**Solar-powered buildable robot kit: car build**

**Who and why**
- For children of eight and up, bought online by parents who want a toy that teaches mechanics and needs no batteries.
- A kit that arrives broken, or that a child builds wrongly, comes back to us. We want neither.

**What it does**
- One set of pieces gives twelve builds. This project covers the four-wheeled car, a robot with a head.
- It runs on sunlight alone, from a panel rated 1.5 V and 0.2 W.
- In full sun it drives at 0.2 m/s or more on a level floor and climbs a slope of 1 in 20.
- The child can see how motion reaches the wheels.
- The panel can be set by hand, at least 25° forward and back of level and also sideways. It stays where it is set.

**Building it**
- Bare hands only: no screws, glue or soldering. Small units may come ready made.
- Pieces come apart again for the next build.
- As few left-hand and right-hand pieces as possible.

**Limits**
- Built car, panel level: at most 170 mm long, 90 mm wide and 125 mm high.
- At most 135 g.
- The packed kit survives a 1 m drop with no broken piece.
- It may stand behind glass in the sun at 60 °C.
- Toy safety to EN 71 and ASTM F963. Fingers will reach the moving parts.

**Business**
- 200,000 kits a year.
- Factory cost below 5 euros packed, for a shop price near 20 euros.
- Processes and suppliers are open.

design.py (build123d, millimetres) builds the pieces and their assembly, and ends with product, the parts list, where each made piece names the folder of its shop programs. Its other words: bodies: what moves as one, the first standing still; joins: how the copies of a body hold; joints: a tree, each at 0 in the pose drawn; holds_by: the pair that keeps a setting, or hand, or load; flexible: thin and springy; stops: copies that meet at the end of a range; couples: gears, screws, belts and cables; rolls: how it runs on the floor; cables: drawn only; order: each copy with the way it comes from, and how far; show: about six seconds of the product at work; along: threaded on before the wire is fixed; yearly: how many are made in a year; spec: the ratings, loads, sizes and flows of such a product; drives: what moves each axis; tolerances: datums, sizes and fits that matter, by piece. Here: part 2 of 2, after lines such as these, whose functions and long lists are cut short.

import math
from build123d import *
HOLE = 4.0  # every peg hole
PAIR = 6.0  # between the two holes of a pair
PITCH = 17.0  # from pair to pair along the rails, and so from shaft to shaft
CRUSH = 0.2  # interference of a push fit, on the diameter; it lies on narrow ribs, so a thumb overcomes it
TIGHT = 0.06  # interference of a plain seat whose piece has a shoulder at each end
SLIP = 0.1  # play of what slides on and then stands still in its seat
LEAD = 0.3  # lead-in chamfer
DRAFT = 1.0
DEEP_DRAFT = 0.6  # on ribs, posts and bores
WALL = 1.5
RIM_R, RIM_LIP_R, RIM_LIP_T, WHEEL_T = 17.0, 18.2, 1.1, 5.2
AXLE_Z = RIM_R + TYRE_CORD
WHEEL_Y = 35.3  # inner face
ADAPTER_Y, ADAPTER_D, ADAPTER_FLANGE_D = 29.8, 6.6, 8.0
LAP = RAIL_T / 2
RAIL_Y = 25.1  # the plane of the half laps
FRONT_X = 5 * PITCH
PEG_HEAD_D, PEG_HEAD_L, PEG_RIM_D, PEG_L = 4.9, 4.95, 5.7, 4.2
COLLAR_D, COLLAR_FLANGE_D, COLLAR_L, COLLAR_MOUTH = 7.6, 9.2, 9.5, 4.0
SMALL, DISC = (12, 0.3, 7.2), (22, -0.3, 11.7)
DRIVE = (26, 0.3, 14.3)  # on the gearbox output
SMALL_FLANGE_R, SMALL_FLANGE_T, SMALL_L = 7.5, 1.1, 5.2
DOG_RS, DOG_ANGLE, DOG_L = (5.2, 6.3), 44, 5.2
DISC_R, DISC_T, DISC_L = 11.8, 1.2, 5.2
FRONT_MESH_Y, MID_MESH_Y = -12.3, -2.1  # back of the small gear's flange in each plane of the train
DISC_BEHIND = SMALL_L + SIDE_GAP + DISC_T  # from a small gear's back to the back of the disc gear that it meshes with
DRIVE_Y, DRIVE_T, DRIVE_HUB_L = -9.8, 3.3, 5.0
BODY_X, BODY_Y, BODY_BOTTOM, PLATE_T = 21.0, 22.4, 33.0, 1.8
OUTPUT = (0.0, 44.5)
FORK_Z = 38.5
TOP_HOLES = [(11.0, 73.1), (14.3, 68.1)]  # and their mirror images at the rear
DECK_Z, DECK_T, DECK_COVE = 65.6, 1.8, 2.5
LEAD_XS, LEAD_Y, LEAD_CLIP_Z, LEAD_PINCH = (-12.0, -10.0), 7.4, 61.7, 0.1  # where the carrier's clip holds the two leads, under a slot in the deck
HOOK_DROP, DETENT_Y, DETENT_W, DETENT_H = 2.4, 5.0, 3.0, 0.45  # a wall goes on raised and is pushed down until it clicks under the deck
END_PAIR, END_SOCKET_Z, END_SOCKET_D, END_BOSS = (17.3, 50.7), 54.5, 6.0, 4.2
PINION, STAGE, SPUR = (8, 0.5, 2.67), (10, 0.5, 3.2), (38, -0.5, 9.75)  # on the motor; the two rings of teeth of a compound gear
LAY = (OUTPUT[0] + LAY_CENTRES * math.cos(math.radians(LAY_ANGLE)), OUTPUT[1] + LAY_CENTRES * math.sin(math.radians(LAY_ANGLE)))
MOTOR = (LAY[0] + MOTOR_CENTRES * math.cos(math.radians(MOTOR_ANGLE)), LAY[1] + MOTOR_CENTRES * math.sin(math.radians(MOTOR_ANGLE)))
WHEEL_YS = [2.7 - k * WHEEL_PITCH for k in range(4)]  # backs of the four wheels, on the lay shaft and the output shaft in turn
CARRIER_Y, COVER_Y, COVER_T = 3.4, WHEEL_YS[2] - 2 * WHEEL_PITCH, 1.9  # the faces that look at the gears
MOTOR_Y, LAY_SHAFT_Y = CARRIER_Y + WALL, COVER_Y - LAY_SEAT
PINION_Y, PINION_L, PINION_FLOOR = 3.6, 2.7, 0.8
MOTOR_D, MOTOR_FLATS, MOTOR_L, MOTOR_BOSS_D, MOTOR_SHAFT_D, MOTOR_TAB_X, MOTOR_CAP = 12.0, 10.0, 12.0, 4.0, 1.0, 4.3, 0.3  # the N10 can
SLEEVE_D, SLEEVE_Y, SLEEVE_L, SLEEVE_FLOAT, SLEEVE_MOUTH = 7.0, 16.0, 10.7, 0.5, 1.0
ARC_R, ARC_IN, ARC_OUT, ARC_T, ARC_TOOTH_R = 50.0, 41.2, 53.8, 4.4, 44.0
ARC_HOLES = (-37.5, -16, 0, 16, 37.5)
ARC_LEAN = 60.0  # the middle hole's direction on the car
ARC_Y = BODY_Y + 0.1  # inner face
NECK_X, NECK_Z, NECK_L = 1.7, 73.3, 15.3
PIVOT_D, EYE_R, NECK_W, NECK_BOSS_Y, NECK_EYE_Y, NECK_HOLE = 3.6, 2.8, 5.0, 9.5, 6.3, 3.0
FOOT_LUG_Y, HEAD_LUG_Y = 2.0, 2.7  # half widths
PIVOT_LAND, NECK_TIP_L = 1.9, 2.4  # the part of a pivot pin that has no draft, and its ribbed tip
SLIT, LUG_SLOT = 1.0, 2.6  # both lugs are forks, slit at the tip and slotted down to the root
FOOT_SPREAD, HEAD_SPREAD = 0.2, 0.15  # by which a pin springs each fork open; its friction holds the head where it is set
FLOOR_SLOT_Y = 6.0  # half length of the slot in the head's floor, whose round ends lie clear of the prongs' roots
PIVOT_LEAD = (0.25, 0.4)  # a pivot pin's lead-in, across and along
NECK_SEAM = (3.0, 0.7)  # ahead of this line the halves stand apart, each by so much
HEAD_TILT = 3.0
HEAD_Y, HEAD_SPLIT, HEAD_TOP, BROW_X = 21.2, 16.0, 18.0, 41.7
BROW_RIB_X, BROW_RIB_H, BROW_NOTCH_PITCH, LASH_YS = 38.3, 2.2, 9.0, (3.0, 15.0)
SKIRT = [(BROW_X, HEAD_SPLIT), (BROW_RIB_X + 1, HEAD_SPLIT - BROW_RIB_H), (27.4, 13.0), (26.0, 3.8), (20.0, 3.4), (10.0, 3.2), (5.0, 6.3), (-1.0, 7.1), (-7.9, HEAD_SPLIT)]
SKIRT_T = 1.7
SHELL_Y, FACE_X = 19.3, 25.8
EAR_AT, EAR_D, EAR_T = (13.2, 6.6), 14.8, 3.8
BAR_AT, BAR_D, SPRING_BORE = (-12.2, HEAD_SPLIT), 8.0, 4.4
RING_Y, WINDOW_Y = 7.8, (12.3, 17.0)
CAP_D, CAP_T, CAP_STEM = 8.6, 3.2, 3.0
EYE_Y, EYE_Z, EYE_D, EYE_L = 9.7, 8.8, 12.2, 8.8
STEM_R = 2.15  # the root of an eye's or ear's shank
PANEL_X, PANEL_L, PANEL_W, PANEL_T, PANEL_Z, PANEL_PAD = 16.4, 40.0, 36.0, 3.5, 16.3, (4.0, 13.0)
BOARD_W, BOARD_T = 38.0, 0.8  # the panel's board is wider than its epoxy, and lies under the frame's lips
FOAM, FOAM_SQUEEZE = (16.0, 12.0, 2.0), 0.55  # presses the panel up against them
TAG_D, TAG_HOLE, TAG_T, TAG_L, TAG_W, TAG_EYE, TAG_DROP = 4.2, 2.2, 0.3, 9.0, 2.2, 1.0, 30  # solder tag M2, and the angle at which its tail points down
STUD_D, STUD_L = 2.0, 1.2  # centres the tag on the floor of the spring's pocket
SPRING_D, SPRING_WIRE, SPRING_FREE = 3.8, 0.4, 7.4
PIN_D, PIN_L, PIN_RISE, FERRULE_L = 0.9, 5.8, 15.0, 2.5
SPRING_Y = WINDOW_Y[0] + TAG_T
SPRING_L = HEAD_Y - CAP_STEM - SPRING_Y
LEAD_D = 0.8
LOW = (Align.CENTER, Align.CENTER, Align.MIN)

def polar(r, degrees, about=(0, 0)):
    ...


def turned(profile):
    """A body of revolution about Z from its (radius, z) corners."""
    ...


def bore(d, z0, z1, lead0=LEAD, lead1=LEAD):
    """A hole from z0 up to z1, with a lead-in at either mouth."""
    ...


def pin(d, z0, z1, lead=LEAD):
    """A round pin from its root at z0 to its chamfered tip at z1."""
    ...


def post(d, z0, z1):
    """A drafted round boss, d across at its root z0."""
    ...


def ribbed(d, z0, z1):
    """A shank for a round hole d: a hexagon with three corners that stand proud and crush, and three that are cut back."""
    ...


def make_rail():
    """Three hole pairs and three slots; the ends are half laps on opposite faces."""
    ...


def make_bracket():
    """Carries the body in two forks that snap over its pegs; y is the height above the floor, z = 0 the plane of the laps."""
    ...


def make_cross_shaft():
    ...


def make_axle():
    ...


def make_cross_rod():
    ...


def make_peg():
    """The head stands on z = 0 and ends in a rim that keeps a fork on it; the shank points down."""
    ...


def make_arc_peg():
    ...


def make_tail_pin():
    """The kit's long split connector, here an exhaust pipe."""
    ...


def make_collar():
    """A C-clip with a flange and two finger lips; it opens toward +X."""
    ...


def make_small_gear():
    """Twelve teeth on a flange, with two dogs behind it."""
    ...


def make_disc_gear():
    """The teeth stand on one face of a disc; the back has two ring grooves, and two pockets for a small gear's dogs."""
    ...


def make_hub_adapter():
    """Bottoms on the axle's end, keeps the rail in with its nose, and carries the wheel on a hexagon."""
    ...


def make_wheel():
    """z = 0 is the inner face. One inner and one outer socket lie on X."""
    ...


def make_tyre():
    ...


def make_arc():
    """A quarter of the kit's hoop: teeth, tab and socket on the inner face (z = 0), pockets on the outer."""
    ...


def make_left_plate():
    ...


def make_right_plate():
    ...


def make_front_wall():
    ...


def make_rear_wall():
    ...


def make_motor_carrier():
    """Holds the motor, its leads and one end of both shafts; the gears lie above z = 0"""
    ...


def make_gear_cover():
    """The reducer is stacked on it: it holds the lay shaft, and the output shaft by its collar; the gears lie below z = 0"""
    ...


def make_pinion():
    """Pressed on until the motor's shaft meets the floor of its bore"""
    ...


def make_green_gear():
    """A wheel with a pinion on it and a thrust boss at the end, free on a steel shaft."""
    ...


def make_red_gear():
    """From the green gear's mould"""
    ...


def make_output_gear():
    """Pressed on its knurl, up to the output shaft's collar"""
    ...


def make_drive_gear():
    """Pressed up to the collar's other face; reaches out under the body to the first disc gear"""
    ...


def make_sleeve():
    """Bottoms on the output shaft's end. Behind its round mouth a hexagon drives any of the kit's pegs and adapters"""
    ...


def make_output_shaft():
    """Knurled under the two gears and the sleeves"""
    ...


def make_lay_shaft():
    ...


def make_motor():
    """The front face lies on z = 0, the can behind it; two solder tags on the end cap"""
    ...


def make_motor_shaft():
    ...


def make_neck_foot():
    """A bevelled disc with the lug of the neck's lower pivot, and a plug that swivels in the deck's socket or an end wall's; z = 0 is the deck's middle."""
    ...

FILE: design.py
def neck_half(right):
    """The lower pivot is the origin, y runs up the neck, z outward from the seam."""
    split, low, high = HEAD_LUG_Y + 0.1, (0, 0), (0, NECK_L)
    with BuildSketch() as outline:
        Polygon((-2.4, 1.2), (2.4, 1.2), (5.0, 5.5), (5.0, 8.5), (3.6, 12.2), (2.2, 13.0), (-2.4, 13.0), (-3.4, 12.0), (-3.4, 3.0), align=None)
    with BuildPart() as half:
        with BuildSketch(Plane.XY.offset(split)):
            add(outline.sketch)
        extrude(amount=NECK_W - split)
        chamfer(half.faces().sort_by(Axis.Z)[-1].edges(), 0.5)
        with BuildSketch(Plane.XY.offset(FOOT_LUG_Y + 0.1)):
            add(outline.sketch)
            Circle(EYE_R)
            with Locations(high):
                Circle(EYE_R + 0.3, mode=Mode.SUBTRACT)
        extrude(amount=split - FOOT_LUG_Y - 0.1)
        with BuildSketch(Plane.XY.offset(FOOT_LUG_Y + 0.1)):
            add(outline.sketch)
            with Locations(high, low):
                Circle(EYE_R + 0.3, mode=Mode.SUBTRACT)
        extrude(amount=-FOOT_LUG_Y - 0.1, taper=DRAFT)
        with Locations((NECK_SEAM[0], 0, 0)):
            Box(NECK_W, NECK_L, NECK_SEAM[1], align=Align.MIN, mode=Mode.SUBTRACT)
        with BuildSketch(Plane.XY.offset(split)):  # the shoulder that the head leans back on
            Polygon((0, 11.0), (-3.4, 11.0), (-5.0, 13.5), (-5.0, NECK_L), (-3.4, NECK_L + 1.25), (0, NECK_L + 1.25), align=None)
        extrude(amount=NECK_W - split - 0.5)
        with BuildSketch():  # a mock ram down the back
            Polygon((-3.0, 3.5), (-5.0, 4.2), (-5.0, 9.8), (-4.4, 10.2), (-4.4, 13.5), (-5.0, 14.0), (-5.0, NECK_L - 0.3), (-4.3, NECK_L - 0.3), (-3.0, 13.0), align=None)
        extrude(amount=split)
        # the right half carries both pivot pins, whose ribbed tips hold the left half
        for at, cheek, outside, hole, spread in ((low, FOOT_LUG_Y + 0.1, NECK_BOSS_Y, NECK_HOLE, FOOT_SPREAD), (high, split, NECK_EYE_Y, NECK_HOLE - 0.4, HEAD_SPREAD)):
            with Locations(at):
                add(post(2 * EYE_R, split, outside))
                if right:
                    lean = (2 * cheek - PIVOT_LAND) * math.tan(math.radians(DEEP_DRAFT))
                    r = (PIVOT_D + spread) / 2
                    add(turned([(0, cheek), (r, cheek), (r, cheek - PIVOT_LAND), (r - lean, PIVOT_LEAD[1] - cheek), (r - lean - PIVOT_LEAD[0], -cheek), (0, -cheek)]))
                    add(ribbed(hole, -cheek, -cheek - NECK_TIP_L))
                    add(post(hole + 0.1, outside, cheek + WALL), mode=Mode.SUBTRACT)
                else:
                    add(bore(hole, cheek, outside, lead0=0.2), mode=Mode.SUBTRACT)
        with BuildSketch(Plane.XY.offset(NECK_W)):
            Polygon((-1.8, 4.2), (1.6, 4.2), (3.2, 6.4), (3.2, 8.2), (2.0, 11.2), (-1.8, 11.2), align=None)
        extrude(amount=-1.0, taper=20, mode=Mode.SUBTRACT)
    return half.part


def make_right_neck():
    return neck_half(True)


def make_left_neck():
    return mirror(neck_half(False), about=Plane.XY)


# ---------------------------------------------------------------- head
def along_y(x, z):
    """Turns a feature that is built along Z to lie along +Y through (x, z)."""
    return Location((x, 0, z), (-90, 0, 0))


def tapered_slab(y_top, z_top):
    """All that lies between two side faces that lean in downward by the draft."""
    y_low = y_top - (z_top + 5) * math.tan(math.radians(DEEP_DRAFT))
    with BuildPart() as slab:
        with BuildSketch(Plane.YZ):
            Polygon((-y_low, -5), (y_low, -5), (y_top, z_top), (-y_top, z_top), align=None)
        extrude(amount=2 * BROW_X, both=True)
    return slab.part


def spring_pocket(side):
    """The bore for a solder tag, a contact spring and its cap, along Z, with the tag's stud on its floor."""
    with BuildPart() as pocket:
        add(bore(SPRING_BORE, *sorted((side * WINDOW_Y[0], side * HEAD_Y)), LEAD * (side < 0), LEAD * (side > 0)))
        add(pin(STUD_D, side * WINDOW_Y[0], side * (WINDOW_Y[0] + STUD_L)), mode=Mode.SUBTRACT)
    return pocket.part


def make_head_frame():
    """Panel frame with brow, two skirts and the terminal bar."""
    rear, lean = BAR_AT[0] + BAR_D / 2 - 1.2, HEAD_SPLIT * math.tan(math.radians(DEEP_DRAFT))
    inside = HEAD_Y - SKIRT_T
    with BuildPart() as bar:  # on each side two rings, and a bridge behind the spring between them
        with BuildSketch(Plane.XY.offset(HEAD_SPLIT)):
            for y0, y1 in ((RING_Y, WINDOW_Y[0]), (WINDOW_Y[1], HEAD_Y)):
                with Locations(*[(BAR_AT[0], s * (y0 + y1) / 2) for s in (1, -1)]):
                    Rectangle(BAR_D + 2, y1 - y0)
        extrude(amount=BAR_D, both=True, taper=DEEP_DRAFT)
        with Locations(*[(BAR_AT[0] - SPRING_BORE / 2 - SLIP, s * sum(WINDOW_Y) / 2, HEAD_SPLIT) for s in (1, -1)]):
            Box(BAR_D, WINDOW_Y[1] - WINDOW_Y[0] + 1, BAR_D, align=(Align.MAX, Align.CENTER, Align.MAX))
        r, groove = BAR_D / 2, (RING_Y + WINDOW_Y[0]) / 2
        half = [(r, groove - 0.4), (r - 0.4, groove), (r, groove + 0.4), (r, HEAD_Y + 1), (0, HEAD_Y + 1)]
        with Locations(along_y(*BAR_AT)):
            add(turned([(x, -y) for x, y in half[::-1]] + half), mode=Mode.INTERSECT)
    with BuildPart() as frame:
        with BuildSketch(Plane.XZ):
            Polygon(*SKIRT, align=None)
        extrude(amount=HEAD_Y, both=True)
        add(tapered_slab(HEAD_Y, HEAD_SPLIT), mode=Mode.INTERSECT)
        with BuildSketch(Plane.YZ):
            Polygon((-inside - lean, 0), (inside + lean, 0), (inside, HEAD_SPLIT), (-inside, HEAD_SPLIT), align=None)
        extrude(amount=2 * BROW_X, both=True, mode=Mode.SUBTRACT)
        with BuildSketch(Plane.XZ):
            Polygon((rear, HEAD_SPLIT), (BROW_X, HEAD_SPLIT), (BROW_X - 0.1, HEAD_TOP - 0.9), (BROW_X - 4, HEAD_TOP), (rear, HEAD_TOP), align=None)
        extrude(amount=HEAD_Y, both=True)
        with BuildSketch(Plane.YZ.offset(BROW_RIB_X)):  # under the brow: a cross rib with five notches, and four lashes
            with Locations((0, HEAD_SPLIT)):
                Rectangle(2 * inside + 1, BROW_RIB_H, align=(Align.CENTER, Align.MAX))
            with Locations((0, HEAD_SPLIT - 0.4)), GridLocations(BROW_NOTCH_PITCH, 0, 5, 1):
                Rectangle(1.3, BROW_RIB_H, align=(Align.CENTER, Align.MAX), mode=Mode.SUBTRACT)
        extrude(amount=-1.2)
        with BuildSketch(*[Plane.XZ.offset(s * y) for s in (1, -1) for y in LASH_YS]):
            Polygon((BROW_RIB_X - 1.2, HEAD_SPLIT - BROW_RIB_H - 0.6), (BROW_RIB_X + 0.4, HEAD_SPLIT - BROW_RIB_H - 0.6), (BROW_X - 0.6, HEAD_SPLIT), (BROW_RIB_X - 1.2, HEAD_SPLIT), align=None)
        extrude(amount=0.7, both=True)
        with BuildSketch(Plane.XZ):  # the bar's flat middle
            Polygon((BAR_AT[0] - 0.8, HEAD_SPLIT), (rear, HEAD_SPLIT), (rear, HEAD_TOP), (BAR_AT[0] - 0.3, HEAD_TOP), align=None)
        extrude(amount=RING_Y + 1, both=True)
        add(bar.part)
        for s in (1, -1):
            with Locations(along_y(*BAR_AT)):
                add(pin(STUD_D, s * RING_Y, s * (WINDOW_Y[0] + STUD_L)))
                add(spring_pocket(s), mode=Mode.SUBTRACT)
        with Locations(along_y(*EAR_AT)):
            add(bore(HOLE + CRUSH + 0.1, -HEAD_Y, HEAD_Y, 0, 0), mode=Mode.SUBTRACT)
        for width, depth in ((PANEL_W, PANEL_T), (BOARD_W, PANEL_Z + BOARD_T - HEAD_SPLIT)):  # the panel's window, and the rebate for its board underneath
            with BuildSketch(Plane.XY.offset(HEAD_SPLIT)):
                with Locations((PANEL_X, 0)):
                    RectangleRounded(PANEL_L + 0.4, width + 0.4, 1.0)
            extrude(amount=depth, mode=Mode.SUBTRACT)
    return frame.part


def shell_section(inset):
    """The shell's side view: face, chin, round belly and sloping back."""
    top, lean = HEAD_SPLIT + 3, math.tan(math.radians(DEEP_DRAFT))
    with BuildSketch() as section:
        Polygon((FACE_X + (top - EYE_Z) * lean, top), (-13.4, top), (-13.0, 10.0), (-7.5, 4.4), (7.0, 2.0), (19.0, 2.8), (FACE_X - (EYE_Z - 3.8) * lean, 3.8), align=None)
        with Locations(EAR_AT):
            Circle(EAR_D / 2 - 0.6)
        if inset:
            offset(amount=-inset, kind=Kind.INTERSECTION)
        with Locations((0, HEAD_SPLIT)):
            Rectangle(3 * BROW_X, top, align=(Align.CENTER, Align.MIN), mode=Mode.SUBTRACT)
    return section.sketch


def bar_clearance():
    """What the terminal bar takes from the back of the shell."""
    with BuildPart() as room:
        with BuildSketch(Plane.XZ):
            with Locations(BAR_AT):
                Circle(BAR_D / 2 + 0.15)
                Rectangle(BAR_D, BAR_D + 0.3, align=(Align.MAX, Align.CENTER))
        extrude(amount=2 * HEAD_Y, both=True)
    return room.part


def lug_slot():
    """Runs from the head's pivot up through the floor"""
    with BuildPart() as slot:
        Box(LUG_SLOT, 2 * (HEAD_LUG_Y + SLIP), HEAD_SPLIT, align=LOW)
        with BuildSketch(Plane.XY.offset(EYE_R)):
            SlotOverall(2 * FLOOR_SLOT_Y, LUG_SLOT, rotation=90)
        extrude(amount=HEAD_SPLIT - EYE_R)
    return slot.part


def make_head_shell():
    with BuildPart() as room:
        with BuildSketch(Plane.XZ):
            add(shell_section(WALL))
        extrude(amount=HEAD_Y, both=True)
        add(tapered_slab(SHELL_Y - WALL, HEAD_SPLIT), mode=Mode.INTERSECT)
        with BuildSketch(Plane.XY.offset(-1)):  # two ribs that carry the foam pad
            with Locations((PANEL_X, 4.0), (PANEL_X, -4.0)):
                Rectangle(2 * (FACE_X - PANEL_X), 1.4)
        extrude(amount=PANEL_Z - FOAM[2] + FOAM_SQUEEZE + 1, taper=DEEP_DRAFT, mode=Mode.SUBTRACT)
        with BuildSketch(Plane.XY.offset(-1)):  # seats for the eyes' stems
            with Locations((FACE_X, EYE_Y), (FACE_X, -EYE_Y)):
                Rectangle(2 * PEG_L, HOLE + 2 * WALL)
        extrude(amount=EYE_Z + HOLE / 2 + WALL + 1, taper=DEEP_DRAFT, mode=Mode.SUBTRACT)
    with BuildPart() as lug:
        with BuildSketch(Plane.XZ):
            Circle(EYE_R)
            Polygon((-EYE_R, 0), (EYE_R, 0), (EYE_R + 0.1, 4.2), (-EYE_R - 0.1, 4.2), align=None)
            Circle(PIVOT_D / 2, mode=Mode.SUBTRACT)
            Rectangle(SLIT, 2 * EYE_R, align=(Align.CENTER, Align.MAX), mode=Mode.SUBTRACT)
        extrude(amount=HEAD_Y, both=True)
        add(tapered_slab(HEAD_LUG_Y + 0.05, 4.2), mode=Mode.INTERSECT)
    with BuildPart() as shell:
        with BuildSketch(Plane.XZ):
            add(shell_section(0))
        extrude(amount=HEAD_Y, both=True)
        add(tapered_slab(SHELL_Y, HEAD_SPLIT), mode=Mode.INTERSECT)
        add(lug.part)
        add(room.part, mode=Mode.SUBTRACT)
        add(bar_clearance(), mode=Mode.SUBTRACT)
        add(lug_slot(), mode=Mode.SUBTRACT)
        for s in (1, -1):
            with Locations(along_y(*EAR_AT)):
                add(bore(HOLE, *sorted((s * (SHELL_Y - 3), s * HEAD_Y)), 0, 0), mode=Mode.SUBTRACT)
            with Locations(Location((FACE_X, s * EYE_Y, EYE_Z), (0, 90, 0))):
                add(bore(HOLE, -PEG_L - 0.5, 1, 0, 0), mode=Mode.SUBTRACT)
    return shell.part


def make_eye():
    """A barrel with a domed lens on a rounded block; z = 0 lies on the face."""
    r = EYE_D / 2
    with BuildPart() as eye:
        with BuildSketch():
            RectangleRounded(EYE_D + 0.4, 2 * EYE_Y - 1.6, 5.0)
        extrude(amount=3.0)
        fillet(eye.faces().sort_by(Axis.Z)[-1].edges(), 0.5)
        add(turned([(0, 3), (r, 3), (r - 0.06, EYE_L - 0.3), (r - 0.4, EYE_L), (r - 1.2, EYE_L), (r - 1.4, EYE_L - 1.3), (0, EYE_L - 1.3)]))
        with BuildSketch(Plane.XZ):
            with BuildLine():
                Polyline((0, EYE_L - 0.5), (0, EYE_L - 1.3), (r - 1.8, EYE_L - 1.3))
                TangentArc((0, EYE_L - 0.5), (r - 1.8, EYE_L - 1.3), tangent=(1, 0))
            make_face()
        revolve(axis=Axis.Z)
        add(turned([(STEM_R, 0), (r - 1.4, 0), (r - 1.5, EYE_L - 2.7), (STEM_R + 0.1, EYE_L - 2.7)]), mode=Mode.SUBTRACT)  # cored from behind
        add(ribbed(HOLE, 0, -PEG_L))
    return eye.part


def make_ear():
    """Its stem pins the frame's skirt to the shell."""
    r = EAR_D / 2
    with BuildPart() as ear:
        add(post(EAR_D, 0, EAR_T))
        fillet(ear.faces().sort_by(Axis.Z)[-1].edges(), 1.0)
        add(bore(10.6, EAR_T - 0.3, EAR_T, 0, 0.1), mode=Mode.SUBTRACT)
        add(turned([(STEM_R, 0), (r - WALL, 0), (r - WALL - 0.1, EAR_T - 1.8), (STEM_R + 0.1, EAR_T - 1.8)]), mode=Mode.SUBTRACT)  # cored from behind
        add(ribbed(HOLE, 0, -PEG_L))
    return ear.part


def terminal_cap(bars):
    """Shuts a contact spring in; one raised bar for minus, two for plus."""
    with BuildPart() as cap:
        add(post(CAP_D, 0, CAP_T))
        fillet(cap.faces().sort_by(Axis.Z)[-1].edges(), 0.7)
        with BuildSketch(Plane.XY.offset(CAP_T)):
            for k in range(bars):
                Rectangle(CAP_D - 2.0, 1.1, rotation=90 * k)
        extrude(amount=0.5)
        add(ribbed(SPRING_BORE, 0, -CAP_STEM))
        add(pin(SPRING_D - 2 * SPRING_WIRE + TIGHT, -CAP_STEM, -CAP_STEM - 1.8))  # the spring's closed end is pushed on here
    return cap.part


def make_minus_cap():
    return terminal_cap(1)


def make_plus_cap():
    return terminal_cap(2)


def make_contact_spring():
    with BuildPart() as spring:
        Cylinder(SPRING_D / 2, SPRING_L, align=LOW)
        Cylinder(SPRING_D / 2 - SPRING_WIRE, SPRING_L, align=LOW, mode=Mode.SUBTRACT)
    return spring.part


def make_solder_tag():
    """A panel wire is soldered in its eye; the contact spring stands on its ring"""
    with BuildPart() as tag:
        with BuildSketch():
            Circle(TAG_D / 2)
            SlotOverall(TAG_L, TAG_W, align=(Align.MIN, Align.CENTER))
            Circle(TAG_HOLE / 2, mode=Mode.SUBTRACT)
            with Locations((TAG_L - TAG_W / 2, 0)):
                Circle(TAG_EYE / 2, mode=Mode.SUBTRACT)
        extrude(amount=TAG_T)
    return tag.part


def make_lead_pin():
    """Crimped on the motor's lead; pushed in between two coils of the contact spring."""
    r = PIN_D / 2
    return turned([(0, 0), (r - 0.2, 0), (r, 0.3), (r, PIN_L), (r + 0.3, PIN_L + 0.3), (r + 0.3, PIN_L + FERRULE_L), (0, PIN_L + FERRULE_L)])


def make_solar_panel():
    with BuildPart() as panel:
        with BuildSketch():
            RectangleRounded(PANEL_L, PANEL_W, 1.5)
        extrude(amount=PANEL_T)
        fillet(panel.faces().sort_by(Axis.Z)[-1].edges(), 1.2)
        with BuildSketch():
            RectangleRounded(PANEL_L, BOARD_W, 1.0)
        extrude(amount=BOARD_T)
        with Locations(*[(PANEL_PAD[0] - PANEL_X, s * PANEL_PAD[1], -0.2) for s in (1, -1)]):  # solder pads
            Cylinder(1.5, 0.2, align=LOW)
    return panel.part


def make_foam_pad():
    """Cut from 2 mm foam, sticky on the panel's face only; drawn squeezed, as it sits on the shell's ribs"""
    with BuildPart() as pad:
        with BuildSketch():
            RectangleRounded(*FOAM[:2], 1.0)
        extrude(amount=FOAM[2] - FOAM_SQUEEZE)
    return pad.part


# ---------------------------------------------------------------- places
RIGHT, LEFT = -1, 1


def across(at, y, side, angle=0.0):
    """A piece at (x, z) and y, its Z toward that side, its X turned up from forward by angle."""
    return Pos(at[0], y, at[1]) * Rot(0, -angle, 0) * Rot(-90 * side, 0, 0)


def meshed(at, angle, gear, other_at, other_gear):
    """The angle at which the other gear's teeth fall into this one's gaps."""
    way = math.degrees(math.atan2(other_at[1] - at[1], other_at[0] - at[0]))
    return (way + 180 - (180 - gear[0] * (way - angle)) / other_gear[0]) % (360 / other_gear[0])


# Shaft k stands k pitches ahead of the output; 5 is the front axle, -1 the rear one.
SHAFT_AT = {k: (k * PITCH, AXLE_Z) for k in range(-1, 6)}
TRAIN = {4: (SMALL, DISC), 3: (SMALL, DISC), 2: (DISC, SMALL), 1: (SMALL, DISC), 0: (DISC, SMALL)}  # the gear on shaft k + 1, and its mate on shaft k
TURN = {5: 13.0, -1: 37.0}
for k, (ahead, behind) in TRAIN.items():
    TURN[k] = meshed(SHAFT_AT[k + 1], TURN[k + 1], ahead, SHAFT_AT[k], behind)
FIRST_DISC_TURN = TURN[0] + 60  # one flat on, so that the small gear's dogs stand beside its pockets and space it further off
OUTPUT_TURN = meshed(SHAFT_AT[0], FIRST_DISC_TURN, DISC, OUTPUT, DRIVE)
WHEEL_AT, WHEEL_TURN = [LAY, OUTPUT, LAY, OUTPUT], {3: OUTPUT_TURN}  # the reducer's wheels, from the motor on
for k in (2, 1, 0):
    WHEEL_TURN[k] = meshed(WHEEL_AT[k + 1], WHEEL_TURN[k + 1], SPUR, WHEEL_AT[k], STAGE)
MOTOR_TURN = meshed(LAY, WHEEL_TURN[0], SPUR, MOTOR, PINION)

SMALL_GEARS = [(5, FRONT_MESH_Y), (4, MID_MESH_Y), (2, MID_MESH_Y), (0, MID_MESH_Y)]  # shaft, y of the back
DISC_GEARS = [(4, FRONT_MESH_Y + DISC_BEHIND), (3, MID_MESH_Y + DISC_BEHIND), (1, MID_MESH_Y + DISC_BEHIND), (0, MID_MESH_Y - DOG_L)]  # the last, under the body
COLLARS = [  # shaft, y of the face that bears on a gear, the side of the gear that it lies on
    (5, FRONT_MESH_Y, RIGHT), (5, FRONT_MESH_Y + SMALL_L, LEFT), (4, DISC_GEARS[0][1] - DISC_L, RIGHT), (4, MID_MESH_Y + SMALL_L, LEFT),
    (3, DISC_GEARS[1][1] - DISC_L, RIGHT), (3, DISC_GEARS[1][1], LEFT), (2, MID_MESH_Y, RIGHT), (2, MID_MESH_Y + SMALL_L, LEFT),
    (1, DISC_GEARS[2][1] - DISC_L, RIGHT), (1, DISC_GEARS[2][1], LEFT), (0, DISC_GEARS[3][1] - DISC_L, RIGHT), (0, MID_MESH_Y + SMALL_L, LEFT)]
WHEELS = [(5, RIGHT, 120), (5, LEFT, 60), (-1, RIGHT, 0), (-1, LEFT, 0)]  # shaft, side, turn on the hexagon
ARC_CENTRE = polar(-ARC_R, ARC_LEAN + ARC_HOLES[-1], TOP_HOLES[0])
RODS = [polar(ARC_R, ARC_LEAN + a, ARC_CENTRE) for a in (ARC_HOLES[2], ARC_HOLES[0])]
HEAD = Pos(NECK_X, 0, NECK_Z + NECK_L) * Rot(0, -HEAD_TILT, 0)
PIN_Y = SPRING_Y + 2.35  # between the second and the third coil
PIN_TIP = polar(1.2, -PIN_RISE, BAR_AT)


def on_head(x, y, z):
    return list((HEAD * Pos(x, y, z)).position)


if __name__ == "__main__":
    rail, bracket, peg, arc_peg, tail_pin = make_rail(), make_bracket(), make_peg(), make_arc_peg(), make_tail_pin()
    cross_shaft, axle, cross_rod, collar = make_cross_shaft(), make_axle(), make_cross_rod(), make_collar()
    small_gear, disc_gear, adapter, wheel, tyre = make_small_gear(), make_disc_gear(), make_hub_adapter(), make_wheel(), make_tyre()
    arc, sleeve, eye, ear, spring, lead_pin = make_arc(), make_sleeve(), make_eye(), make_ear(), make_contact_spring(), make_lead_pin()
    red_gear, solder_tag = make_red_gear(), make_solder_tag()
    SIDES, RAIL_Z = (RIGHT, LEFT), AXLE_Z + PAIR / 2
    assembly = Compound(children=[
        Pos(0, -RAIL_Y, 0) * Rot(90, 0, 0) * bracket,  # Bracket-1
        Pos(0, RAIL_Y, 0) * Rot(0, 0, 180) * Rot(90, 0, 0) * bracket,  # Bracket-2
        *[across((PITCH, RAIL_Z), s * RAIL_Y, s) * rail for s in SIDES],  # Rail
        *[across((FRONT_X, RAIL_Z), s * RAIL_Y, -s, 180) * rail for s in SIDES],  # Rail
        *[across((k * PITCH, AXLE_Z + PAIR), s * (RAIL_Y - LAP), -s, 30) * peg for s in SIDES for k in (1, 3)],  # Peg
        *[across((x, FORK_Z), s * BODY_Y, s) * peg for s in SIDES for x in (PITCH, -PITCH)],  # Peg
        *[across(SHAFT_AT[k], 0, LEFT, TURN[k]) * axle for k in (5, -1)],  # Axle
        *[across(SHAFT_AT[k], 0, LEFT, TURN[k]) * cross_shaft for k in range(5)],  # Cross shaft
        *[across(SHAFT_AT[k], y, LEFT, TURN[k]) * small_gear for k, y in SMALL_GEARS],  # Small gear
        *[across(SHAFT_AT[k], y, RIGHT, TURN[k] if k else FIRST_DISC_TURN) * disc_gear for k, y in DISC_GEARS],  # Disc gear
        *[across(SHAFT_AT[k], y + s * COLLAR_L, -s, TURN[k] + 180) * collar for k, y, s in COLLARS],  # Collar
        *[across(SHAFT_AT[k], s * ADAPTER_Y, s, TURN[k]) * adapter for k, s, _ in WHEELS],  # Hub adapter
        *[across(SHAFT_AT[k], s * WHEEL_Y, s, TURN[k] + a) * wheel for k, s, a in WHEELS],  # Wheel
        *[across(SHAFT_AT[k], s * (WHEEL_Y + WHEEL_T / 2), s) * tyre for k, s, _ in WHEELS],  # Tyre
        across((0, 0), -BODY_Y, RIGHT) * make_right_plate(),  # Right plate-1
        across((0, 0), BODY_Y, RIGHT) * make_left_plate(),  # Left plate-1
        Pos(BODY_X, 0, 0) * Rot(0, 0, 90) * Rot(90, 0, 0) * make_front_wall(),  # Front wall-1
        Pos(-BODY_X, 0, 0) * Rot(0, 0, -90) * Rot(90, 0, 0) * make_rear_wall(),  # Rear wall-1
        *[Pos(-BODY_X - END_BOSS, s * END_PAIR[0], END_PAIR[1] + k * PAIR / 2) * Rot(0, -90, 0) * tail_pin for s in SIDES for k in (1, -1)],  # Tail pin
        across((0, 0), CARRIER_Y, RIGHT) * make_motor_carrier(),  # Motor carrier-1
        across((0, 0), COVER_Y, RIGHT) * make_gear_cover(),  # Gear cover-1
        across(MOTOR, MOTOR_Y, RIGHT) * make_motor(),  # Motor-1
        across(MOTOR, MOTOR_Y, RIGHT) * make_motor_shaft(),  # Motor shaft-1
        across(MOTOR, PINION_Y, RIGHT, MOTOR_TURN) * make_pinion(),  # Pinion-1
        across(LAY, WHEEL_YS[0], RIGHT, WHEEL_TURN[0]) * make_green_gear(),  # Green gear-1
        *[across(WHEEL_AT[k], WHEEL_YS[k], RIGHT, WHEEL_TURN[k]) * red_gear for k in (1, 2)],  # Red gear
        across(OUTPUT, WHEEL_YS[3], RIGHT, OUTPUT_TURN) * make_output_gear(),  # Output gear-1
        across(OUTPUT, DRIVE_Y, RIGHT, OUTPUT_TURN) * make_drive_gear(),  # Drive gear-1
        across(OUTPUT, 0, LEFT) * make_output_shaft(),  # Output shaft-1
        across(LAY, LAY_SHAFT_Y, LEFT) * make_lay_shaft(),  # Lay shaft-1
        *[across(OUTPUT, s * SLEEVE_Y, s) * sleeve for s in SIDES],  # Sleeve
        *[across(ARC_CENTRE, s * ARC_Y, s, ARC_LEAN) * arc for s in SIDES],  # Arc
        *[across(at, 0, LEFT, 30) * cross_rod for at in RODS],  # Cross rod
        *[across(TOP_HOLES[0], s * (ARC_Y + ARC_T), s, -40) * arc_peg for s in SIDES],  # Arc peg
        Pos(NECK_X, 0, DECK_Z) * make_neck_foot(),  # Neck foot-1
        across((NECK_X, NECK_Z), 0, RIGHT) * make_right_neck(),  # Right neck-1
        across((NECK_X, NECK_Z), 0, RIGHT) * make_left_neck(),  # Left neck-1
        HEAD * make_head_shell(),  # Head shell-1
        HEAD * make_head_frame(),  # Head frame-1
        HEAD * Pos(PANEL_X, 0, PANEL_Z) * make_solar_panel(),  # Solar panel-1
        HEAD * Pos(PANEL_X, 0, PANEL_Z - FOAM[2] + FOAM_SQUEEZE) * make_foam_pad(),  # Foam pad-1
        *[HEAD * Pos(FACE_X + 0.07, s * EYE_Y, EYE_Z) * Rot(0, 90, 0) * eye for s in SIDES],  # Eye
        *[HEAD * across(EAR_AT, s * HEAD_Y, s) * ear for s in SIDES],  # Ear
        HEAD * across(BAR_AT, -HEAD_Y, RIGHT, 60) * make_minus_cap(),  # Minus cap-1
        HEAD * across(BAR_AT, HEAD_Y, LEFT, 30) * make_plus_cap(),  # Plus cap-1
        *[HEAD * across(BAR_AT, s * WINDOW_Y[0], s, -TAG_DROP) * solder_tag for s in SIDES],  # Solder tag
        *[HEAD * across(BAR_AT, s * SPRING_Y, s, -PIN_RISE) * spring for s in SIDES],  # Contact spring
        *[HEAD * Pos(PIN_TIP[0], s * PIN_Y, PIN_TIP[1]) * Rot(0, PIN_RISE - 90, 0) * lead_pin for s in SIDES],  # Lead pin
    ])

GREY, BLUE, BLACK, ORANGE = "#9a9ba0 plastic", "#45b1ee plastic", "#1c1c1e plastic", "#ff7400 clear plastic"

MADE = {
    "Bracket": ("ABS", GREY), "Rail": ("ABS", GREY), "Wheel": ("ABS", GREY), "Disc gear": ("ABS", GREY), "Right plate": ("ABS", GREY), "Left plate": ("ABS", GREY),
    "Right neck": ("ABS", GREY), "Left neck": ("ABS", GREY), "Head frame": ("ABS", GREY), "Ear": ("ABS", GREY), "Minus cap": ("ABS", GREY), "Plus cap": ("ABS", GREY),
    "Peg": ("ABS", BLUE), "Arc peg": ("ABS", BLUE), "Tail pin": ("ABS", BLUE), "Cross rod": ("ABS", BLUE),
    "Hub adapter": ("ABS", BLUE), "Arc": ("ABS", BLACK), "Head shell": ("ABS", BLACK),
    "Eye": ("ABS", BLACK), "Motor carrier": ("ABS", BLACK), "Gear cover": ("ABS", BLACK), "Front wall": ("ABS", ORANGE), "Rear wall": ("ABS", ORANGE),
    "Axle": ("acetal (POM)", BLUE), "Cross shaft": ("acetal (POM)", BLUE), "Sleeve": ("acetal (POM)", BLACK), "Neck foot": ("acetal (POM)", BLACK),
    "Small gear": ("acetal (POM)", BLACK), "Drive gear": ("acetal (POM)", BLACK), "Pinion": ("acetal (POM)", "#f0d020 plastic"),
    "Green gear": ("acetal (POM)", "#c4d23a plastic"), "Output gear": ("acetal (POM)", "#f0efe6 plastic"), "Tyre": ("rubber NR", "black rubber"),
    "Output shaft": ("cold-heading steel C10C", "nickel"), "Lay shaft": ("cold-heading steel C10C", "nickel"), "Foam pad": ("foam", "white foam")}

MOTOR_VOLTS, MOTOR_FREE_RPM, MOTOR_OHMS, MOTOR_IDLE_AMPS = 1.2, 14000, 7, 0.02
PANEL_VOLTS, PANEL_AMPS, PANEL_SHORT_AMPS = 1.5, 0.14, 0.15
MOTOR_K = (MOTOR_VOLTS - MOTOR_OHMS * MOTOR_IDLE_AMPS) / (MOTOR_FREE_RPM * math.pi / 30)  # N m per A, and V s per radian
MOTOR_NAME = f"brushed DC solar motor N10, {MOTOR_VOLTS} V, {MOTOR_FREE_RPM} rpm, {MOTOR_OHMS} ohm, 0.2 W"

NECK_RANGE, TILT_RANGE = (-49, 35), (-45, 35.5)  # each with the other as drawn; turned against each other they go further
RATIO = SPUR[0] / PINION[0] * (SPUR[0] / STAGE[0]) ** 3 * DISC[0] / DRIVE[0] * SMALL[0] / DISC[0]  # motor to front axle, 120 to 1
REDUCER_EFFICIENCY, OPEN_EFFICIENCY = 0.61, 0.46  # dry, at a friction of 0.2: four meshes and their bores; six meshes and six shafts' journals
AXLE_RATED, AXLE_PEAK = [MOTOR_K * (amps - MOTOR_IDLE_AMPS) * RATIO * REDUCER_EFFICIENCY * OPEN_EFFICIENCY for amps in (PANEL_AMPS, PANEL_SHORT_AMPS)]  # 2.9 and 3.2 mN m; a level floor asks about 1, or 61 mA
AXLE_SPEED = math.degrees((PANEL_VOLTS - MOTOR_OHMS * PANEL_AMPS) / MOTOR_K) / RATIO  # 57 rpm at the rated torque; on the level 118 rpm, 0.25 m/s


def named(piece, *numbers):
    return [f"{piece}-{n}" for n in numbers]


def riding(piece, rows, k):
    """The copies of a piece that sit on shaft k."""
    return [f"{piece}-{n}" for n, row in enumerate(rows, 1) if row[0] == k]


def hinge(name, on, moves, at, **more):
    return {"name": name, "type": "hinge", "on": on, "moves": moves, "at": [at[0], 0, at[1]], "axis": [0, 1, 0], **more}


def put(copies, way=None, travel=None, **more):
    return {"put": copies.split(", ") if isinstance(copies, str) else copies, **({"from": way, "travel": travel} if way else {}), **more}


def head_way(x, y, z):
    return [a - b for a, b in zip(on_head(x, y, z), on_head(0, 0, 0))]


SHAFT = {5: "Axle-1", -1: "Axle-2", **{k: f"Cross shaft-{k + 1}" for k in range(5)}}
SHAFT_NAME = {5: "front axle", -1: "rear axle", **{k: f"cross shaft {k + 1}" for k in range(5)}}
GEAR_ON = {k: {SMALL: riding("Small gear", SMALL_GEARS, k), DISC: riding("Disc gear", DISC_GEARS, k)} for k in SHAFT}
FROM_LEFT, FROM_RIGHT, ABOVE = [0, 1, 0], [0, -1, 0], [0, 0, 1]
PIVOT_PINS = [[(PIVOT_D + FOOT_SPREAD) / 2, 0, PIVOT_LAND / 2], *[[(PIVOT_D + HEAD_SPREAD) / 2, NECK_L, z] for z in (PIVOT_LAND, 0)]]  # the lower pin; the upper one's land and taper
FOOT_BORE = [PIVOT_D / 2, 0, NECK_Z - DECK_Z]


def shaft_group(k):
    """Gears slide on from the right end up to the shaft's lugs, then a collar from each end."""
    gears = GEAR_ON[k][SMALL] + GEAR_ON[k][DISC]
    return {"group": SHAFT_NAME[k], "steps": [put(SHAFT[k]), *[put(gear, FROM_RIGHT, 55) for gear in gears],
                                              *[put(clip, way, 45) for clip, way in zip(riding("Collar", COLLARS, k), (FROM_RIGHT, FROM_LEFT))]]}


def lead(finish, side, tag, x, inside, outside, loop):
    """From the motor's tag through the carrier's clip and the deck, then in a free loop to the pin in the terminal bar."""
    end = polar(PIN_L + FERRULE_L, 180 - PIN_RISE, PIN_TIP)
    start = [MOTOR[0] - 0.75, MOTOR_Y + MOTOR_L + 0.9, MOTOR[1] + tag * MOTOR_TAB_X]
    return {"d": LEAD_D, "finish": finish, "through": [
        *[["chassis", *point] for point in ((start, [-1, 0, 0]), *inside, ([x, LEAD_Y, LEAD_CLIP_Z], ABOVE), ([x, LEAD_Y, DECK_Z], ABOVE), *outside)],
        *[["head", *point] for point in loop],
        ["head", on_head(end[0], side * PIN_Y, end[1]), head_way(polar(1, -PIN_RISE)[0], 0, polar(1, -PIN_RISE)[1])]]}


def panel_wire(finish, side):
    """Soldered to a pad on the panel's back and in the eye of a solder tag, with slack to fit the tag"""
    eye = polar(TAG_L - TAG_W / 2, -TAG_DROP, BAR_AT)
    return {"d": 0.6, "finish": finish, "through": [
        ["head", on_head(PANEL_PAD[0], side * PANEL_PAD[1], PANEL_Z - 0.2), head_way(0.3, 0, -1)],
        ["head", on_head(2.0, side * 14.5, 8.5), head_way(-1, side * 0.3, 0)],
        ["head", on_head(-4.0, side * 15.5, 11.0), head_way(-0.7, -side * 0.3, 0.6)],
        ["head", on_head(eye[0], side * SPRING_Y, eye[1]), head_way(0, -side, 0)]]}


product = {
    "name": "Solar robot kit, car build",
    "yearly": 200000,
    "pieces": {
        **{name: {"folder": name.lower().replace(" ", "_"), "material": material, "finish": finish} for name, (material, finish) in MADE.items()},
        "Red gear": {"folder": "green_gear", "material": "acetal (POM)", "finish": "#d02820 plastic"},
        "Collar": {"folder": "collar", "material": "ABS", "finish": BLUE, "flexible": True},
        "Contact spring": {"folder": "contact_spring", "material": "spring steel", "finish": "nickel", "flexible": True},
        "Motor": {"bought": MOTOR_NAME, "material": "steel", "finish": "zinc steel", "grams": 3.9},
        "Motor shaft": {"bought": MOTOR_NAME, "material": "steel", "finish": "steel", "grams": 0.1},
        "Solar panel": {"bought": "solar panel 1.5 V 140 mA 0.2 W, 40 x 38 x 3.5, epoxy", "material": "fibreglass and epoxy", "finish": "#15151f plastic", "grams": 6.5},
        "Solder tag": {"bought": "solder tag M2, straight", "material": "brass, tinned", "finish": "tinned", "grams": 0.06},
        "Lead pin": {"bought": "crimp pin terminal 0.9 mm, 1 A", "material": "brass", "finish": "tinned", "grams": 0.06},
    },
    "bodies": {
        "chassis": ["Bracket-1"],
        **{SHAFT_NAME[k]: [SHAFT[k], *GEAR_ON[k][SMALL], *GEAR_ON[k][DISC], *riding("Collar", COLLARS, k),
                           *[copy for piece in ("Hub adapter", "Wheel", "Tyre") for copy in riding(piece, WHEELS, k)]] for k in SHAFT},
        "output": ["Output shaft-1", "Output gear-1", "Drive gear-1", *named("Sleeve", 1, 2)],
        "green gear": ["Green gear-1"],
        "first red gear": ["Red gear-1"],
        "second red gear": ["Red gear-2"],
        "rotor": ["Motor shaft-1", "Pinion-1"],
        "foot": ["Neck foot-1"],
        "neck": ["Right neck-1", "Left neck-1"],
        "head": ["Head shell-1", "Head frame-1", "Solar panel-1", "Foam pad-1", "Minus cap-1", "Plus cap-1",
                 *[copy for piece in ("Eye", "Ear", "Solder tag", "Contact spring", "Lead pin") for copy in named(piece, 1, 2)]],
    },
    "joins": [
        *[[f"Peg-{2 * n - 1}", other, "press"] for n in (1, 2) for other in (f"Bracket-{n}", f"Rail-{n}")],
        *[[f"Peg-{2 * n}", f"Rail-{n + k}", "press"] for n in (1, 2) for k in (0, 2)],
        *[[f"Peg-{2 * n + k}", plate, "press"] for n, plate in ((1, "Right plate-1"), (2, "Left plate-1")) for k in (3, 4)],
        *[[f"Peg-{2 * n + k}", f"Bracket-{n}", "snap"] for n in (1, 2) for k in (3, 4)],
        *[[f"Collar-{n}", SHAFT[k], "clamp"] for n, (k, _, _) in enumerate(COLLARS, 1)],  # the open gears lie on their hexagons, between the shaft's lugs and a collar
        *[[f"Hub adapter-{n}", other, "press"] for n, (k, _, _) in enumerate(WHEELS, 1) for other in (SHAFT[k], f"Wheel-{n}")],
        *[[f"Tyre-{n}", f"Wheel-{n}", "press"] for n in range(1, 5)],  # stretched over the rim's lips
        ["Left plate-1", "Right plate-1", "press"],
        *[[wall, plate, "snap"] for wall in ("Front wall-1", "Rear wall-1") for plate in ("Right plate-1", "Left plate-1")],  # hung on four hooks; the detents keep it down
        *[[tail, "Rear wall-1", "press"] for tail in named("Tail pin", 1, 2, 3, 4)],
        *[[part, "Motor carrier-1", "press"] for part in ("Motor-1", "Gear cover-1", "Lay shaft-1")],
        ["Lay shaft-1", "Gear cover-1", "press"],
        ["Pinion-1", "Motor shaft-1", "press"],
        *[[part, "Output shaft-1", "press"] for part in ("Output gear-1", "Drive gear-1", "Sleeve-1", "Sleeve-2")],
        *[[rod, bow, "press"] for rod in named("Cross rod", 1, 2) for bow in named("Arc", 1, 2)],
        *[[f"Arc peg-{n}", other, "press"] for n, plate in ((1, "Right plate-1"), (2, "Left plate-1")) for other in (f"Arc-{n}", plate)],
        ["Right neck-1", "Left neck-1", "press"],
        *[[part, "Head shell-1", "press"] for part in named("Eye", 1, 2) + named("Ear", 1, 2)],
        *[[cap, other, "press"] for n, cap in enumerate(("Minus cap-1", "Plus cap-1"), 1) for other in ("Head frame-1", f"Contact spring-{n}")],
        *[["Solar panel-1", other, "glue"] for other in ("Head frame-1", "Foam pad-1")],  # under the frame's lips; the pad only rests on the shell, so the head comes apart
        *[[f"Lead pin-{n}", f"Contact spring-{n}", "clamp"] for n in (1, 2)],  # wedged between two coils of the squeezed spring
    ],
    "joints": [
        *[hinge(SHAFT_NAME[k], "chassis", SHAFT_NAME[k], SHAFT_AT[k]) for k in SHAFT],
        *[hinge(name, "chassis", name, at) for name, at in (("output", OUTPUT), ("green gear", LAY), ("first red gear", OUTPUT), ("second red gear", LAY), ("rotor", MOTOR))],
        # the neck's plug has no stop: turned further than the leads allow, it draws their pins out of the springs
        {"name": "swivel", "type": "hinge", "on": "chassis", "moves": "foot", "at": [NECK_X, 0, DECK_Z], "axis": ABOVE, "holds_by": ["Neck foot-1", "Right plate-1"]},
        hinge("neck", "foot", "neck", (NECK_X, NECK_Z), range=NECK_RANGE, holds_by=["Right neck-1", "Neck foot-1"]),
        hinge("head tilt", "neck", "head", (NECK_X, NECK_Z + NECK_L), range=TILT_RANGE, holds_by=["Right neck-1", "Head shell-1"]),
    ],
    "stops": [
        {"joint": "neck", "at": NECK_RANGE[0], "between": ["Head shell-1", "Rear wall-1"]},
        {"joint": "neck", "at": NECK_RANGE[1], "between": ["Ear-1", "Front wall-1"]},
        {"joint": "head tilt", "at": TILT_RANGE[0], "between": ["Head shell-1", "Left neck-1"]},
        {"joint": "head tilt", "at": TILT_RANGE[1], "between": ["Ear-1", "Right plate-1"]},
    ],
    "couples": [
        *[{"follows": SHAFT_NAME[k], "drive": SHAFT_NAME[k + 1], "ratio": -ahead[0] / behind[0], "between": GEAR_ON[k][behind] + GEAR_ON[k + 1][ahead]} for k, (ahead, behind) in TRAIN.items()],
        {"follows": "output", "drive": SHAFT_NAME[0], "ratio": -DISC[0] / DRIVE[0], "between": ["Drive gear-1", *GEAR_ON[0][DISC]]},
        *[{"follows": follows, "drive": drive, "ratio": -SPUR[0] / small[0], "between": between} for follows, drive, small, between in (
            ("second red gear", "output", STAGE, ["Red gear-2", "Output gear-1"]), ("first red gear", "second red gear", STAGE, ["Red gear-1", "Red gear-2"]),
            ("green gear", "first red gear", STAGE, ["Green gear-1", "Red gear-1"]), ("rotor", "green gear", PINION, ["Pinion-1", "Green gear-1"]))],
    ],
    "drives": [{"joint": "front axle", "by": ["Motor-1", "Motor shaft-1"], "rated": AXLE_RATED, "peak": AXLE_PEAK, "speed": AXLE_SPEED}],
    "rolls": {"along": [1, 0, 0], "wheels": [[SHAFT_NAME[k], f"Tyre-{n}"] for n, (k, _, _) in enumerate(WHEELS, 1)], "driven_by": "front axle"},
    # One rail: the panel, 1.5 V and 140 mA in full sun, 150 mA into a stalled motor, which the motor's winding and all wires bear for good. There is no driver, switch or sensor.
    # Plus pad, red wire, tag, left spring, pin, red lead, motor, black lead, pin, right spring, tag, black wire, minus pad.
    # The wires are soldered at both ends, and each spring presses its tag with 2.4 N. Shade or a pulled pin stops it; swapped pins reverse it.
    "cables": [
        lead("black plastic", RIGHT, -1, LEAD_XS[0],
             [([-8.5, 17.6, 50.5], [-1, -0.2, 0]), ([-12.0, 13.0, 51.5], [0, -1, 0.4]), ([-12.0, 7.6, 58.5], [0, -0.1, 1])],
             [([-13.0, 4.0, 70.5], [-0.2, -1, 0.4]), ([-17.5, -5.0, 73.3], [-1, -0.7, 0.5]), ([-27.0, -8.0, 77.2], [-1, -0.2, 0.4])],
             [([-40.0, -13.5, 91.5], [0, -0.1, 1]), ([-28.0, -14.6, 105.0], [1, 0, 0.2])]),
        lead("red plastic", LEFT, 1, LEAD_XS[1],
             [([-7.0, 17.7, 59.3], [-1, -0.2, 0]), ([-10.0, 14.3, 58.8], [-0.1, -1, -0.15]), ([-10.0, 10.5, 58.3], [0, -1, 0])],
             [([-14.0, 7.2, 73.0], [-0.8, 0, 1]), ([-20.5, 6.5, 82.5], [-0.55, 0.2, 1])],
             [([-31.5, 12.5, 99.5], [-0.1, 0.2, 1]), ([-26.0, 14.6, 107.0], [1, 0, 0.2])]),
        panel_wire("black plastic", RIGHT),
        panel_wire("red plastic", LEFT),
    ],
    "order": [
        {"group": "output", "steps": [put("Output shaft-1"), put("Output gear-1", FROM_LEFT, 30)]},
        {"group": "motor", "steps": [put("Motor-1, Motor shaft-1"), put("Pinion-1", FROM_RIGHT, 5)]},
        {"group": "gearbox", "steps": [
            put("Gear cover-1"), put("Lay shaft-1", FROM_LEFT, 5), put("@output", FROM_LEFT, 30), put("Drive gear-1", FROM_RIGHT, 15),
            put("Red gear-2", FROM_LEFT, 30), put("Red gear-1", FROM_LEFT, 30), put("Green gear-1", FROM_LEFT, 25),
            put("Motor carrier-1", FROM_LEFT, 32), put("@motor", FROM_LEFT, 22), put("Sleeve-1", FROM_RIGHT, 10), put("Sleeve-2", FROM_LEFT, 10)]},
        {"group": "panel frame", "steps": [
            put("Head frame-1"), put("Solar panel-1", head_way(0, 0, -1), 18), put("Foam pad-1", head_way(0, 0, -1), 15),
            *[put(f"Solder tag-{n}", path=[[0, s * (STUD_L + 0.3), 0], head_way(0, 0, -16)]) for n, s in ((1, RIGHT), (2, LEFT))],
            put("Contact spring-1", FROM_RIGHT, 12), put("Contact spring-2", FROM_LEFT, 12), put("Minus cap-1", FROM_RIGHT, 8), put("Plus cap-1", FROM_LEFT, 8)]},
        {"group": "head", "steps": [
            put("Head shell-1"), put("Eye-1, Eye-2", head_way(1, 0, 0), 8), put("@panel frame", head_way(0, 0, 1), 18), put("Ear-1", FROM_RIGHT, 8), put("Ear-2", FROM_LEFT, 8),
            put("Right neck-1", FROM_RIGHT, 25), put("Neck foot-1", FROM_LEFT, 25), put("Left neck-1", FROM_LEFT, 25)]},
        {"group": "body", "steps": [
            put("Right plate-1"), put("@gearbox", FROM_LEFT, 35), put("Left plate-1", FROM_LEFT, 35),
            put("Front wall-1", path=[[0, 0, HOOK_DROP], [12, 0, 0]]), put("Rear wall-1", path=[[0, 0, HOOK_DROP], [-12, 0, 0]]),
            put("Peg-5, Peg-6", FROM_RIGHT, 10), put("Peg-7, Peg-8", FROM_LEFT, 10)]},
        *[shaft_group(k) for k in range(6)],
        {"group": "left bracket", "steps": [put("Bracket-2"), put("Peg-3", FROM_RIGHT, 10)]},
        {"group": "left rail", "steps": [put("Rail-2"), put("Peg-4", FROM_RIGHT, 10)]},
        {"group": "arcs", "steps": [put("Arc-1"), put("Cross rod-1, Cross rod-2", FROM_LEFT, 10), put("Arc-2", FROM_LEFT, 10)]},
        *[{"group": f"wheel {n}", "steps": [put(f"Wheel-{n}"), put(f"Tyre-{n}", [0, s, 0], 8), put(f"Hub adapter-{n}", [0, -s, 0], 15)]} for n, (_, s, _) in enumerate(WHEELS, 1)],
        put("Bracket-1"), put("Rail-1", FROM_RIGHT, 10), put("Rail-3", FROM_RIGHT, 10), put("Peg-1, Peg-2", FROM_LEFT, 10),
        *[put("@" + SHAFT_NAME[k], FROM_LEFT, 70) for k in (5, 4, 2, 0, 3, 1)],
        # the left side goes on in three lengths, each over two or three shafts; the wheels then tie both sides together
        put("Axle-2", FROM_LEFT, 70), put("@left bracket", FROM_LEFT, 20), put("@left rail", FROM_LEFT, 20), put("Rail-4", FROM_LEFT, 20),
        *[put(f"@wheel {n}", [0, s, 0], 12) for n, (_, s, _) in enumerate(WHEELS, 1)],
        put("@body", ABOVE, 25), put("@arcs", [1, 0, 0.6], 45), put("Arc peg-1", FROM_RIGHT, 12), put("Arc peg-2", FROM_LEFT, 12),
        put(named("Tail pin", 1, 2, 3, 4), [-1, 0, 0], 10), put("@head", ABOVE, 25),
        put("Lead pin-1, Lead pin-2", head_way(polar(-1, -PIN_RISE)[0], 0, polar(-1, -PIN_RISE)[1]), 10),
    ],
    "tolerances": {  # the neck's pins and forks are held about the middle of their sizes, so that every pair grips
        "Right neck": {"datums": [[0, NECK_L / 2, 0], PIVOT_PINS[0]], "features": [{"at": at, "size": "js11"} for at in PIVOT_PINS]},
        "Neck foot": {"datums": [[EYE_R - 0.5, FOOT_LUG_Y, NECK_Z - DECK_Z], FOOT_BORE], "features": [{"at": FOOT_BORE, "size": "JS11"}]},
        "Head shell": {"features": [{"at": [PIVOT_D / 2, 0, 0], "size": "JS11"}]},
    },
    "show": [
        {"move": {"swivel": 30, "neck": -15, "head tilt": -15}, "seconds": 1},
        {"move": {"front axle": 900}, "seconds": 3, "steady": True},
        {"move": {"swivel": 0, "neck": 0, "head tilt": 20}, "seconds": 1},
        {"move": {"head tilt": 0}, "seconds": 1},
    ],
    "spec": {"grams": 110, "volts": 1.5, "watts": 0.2, "size": [151, 81, 110]},
}
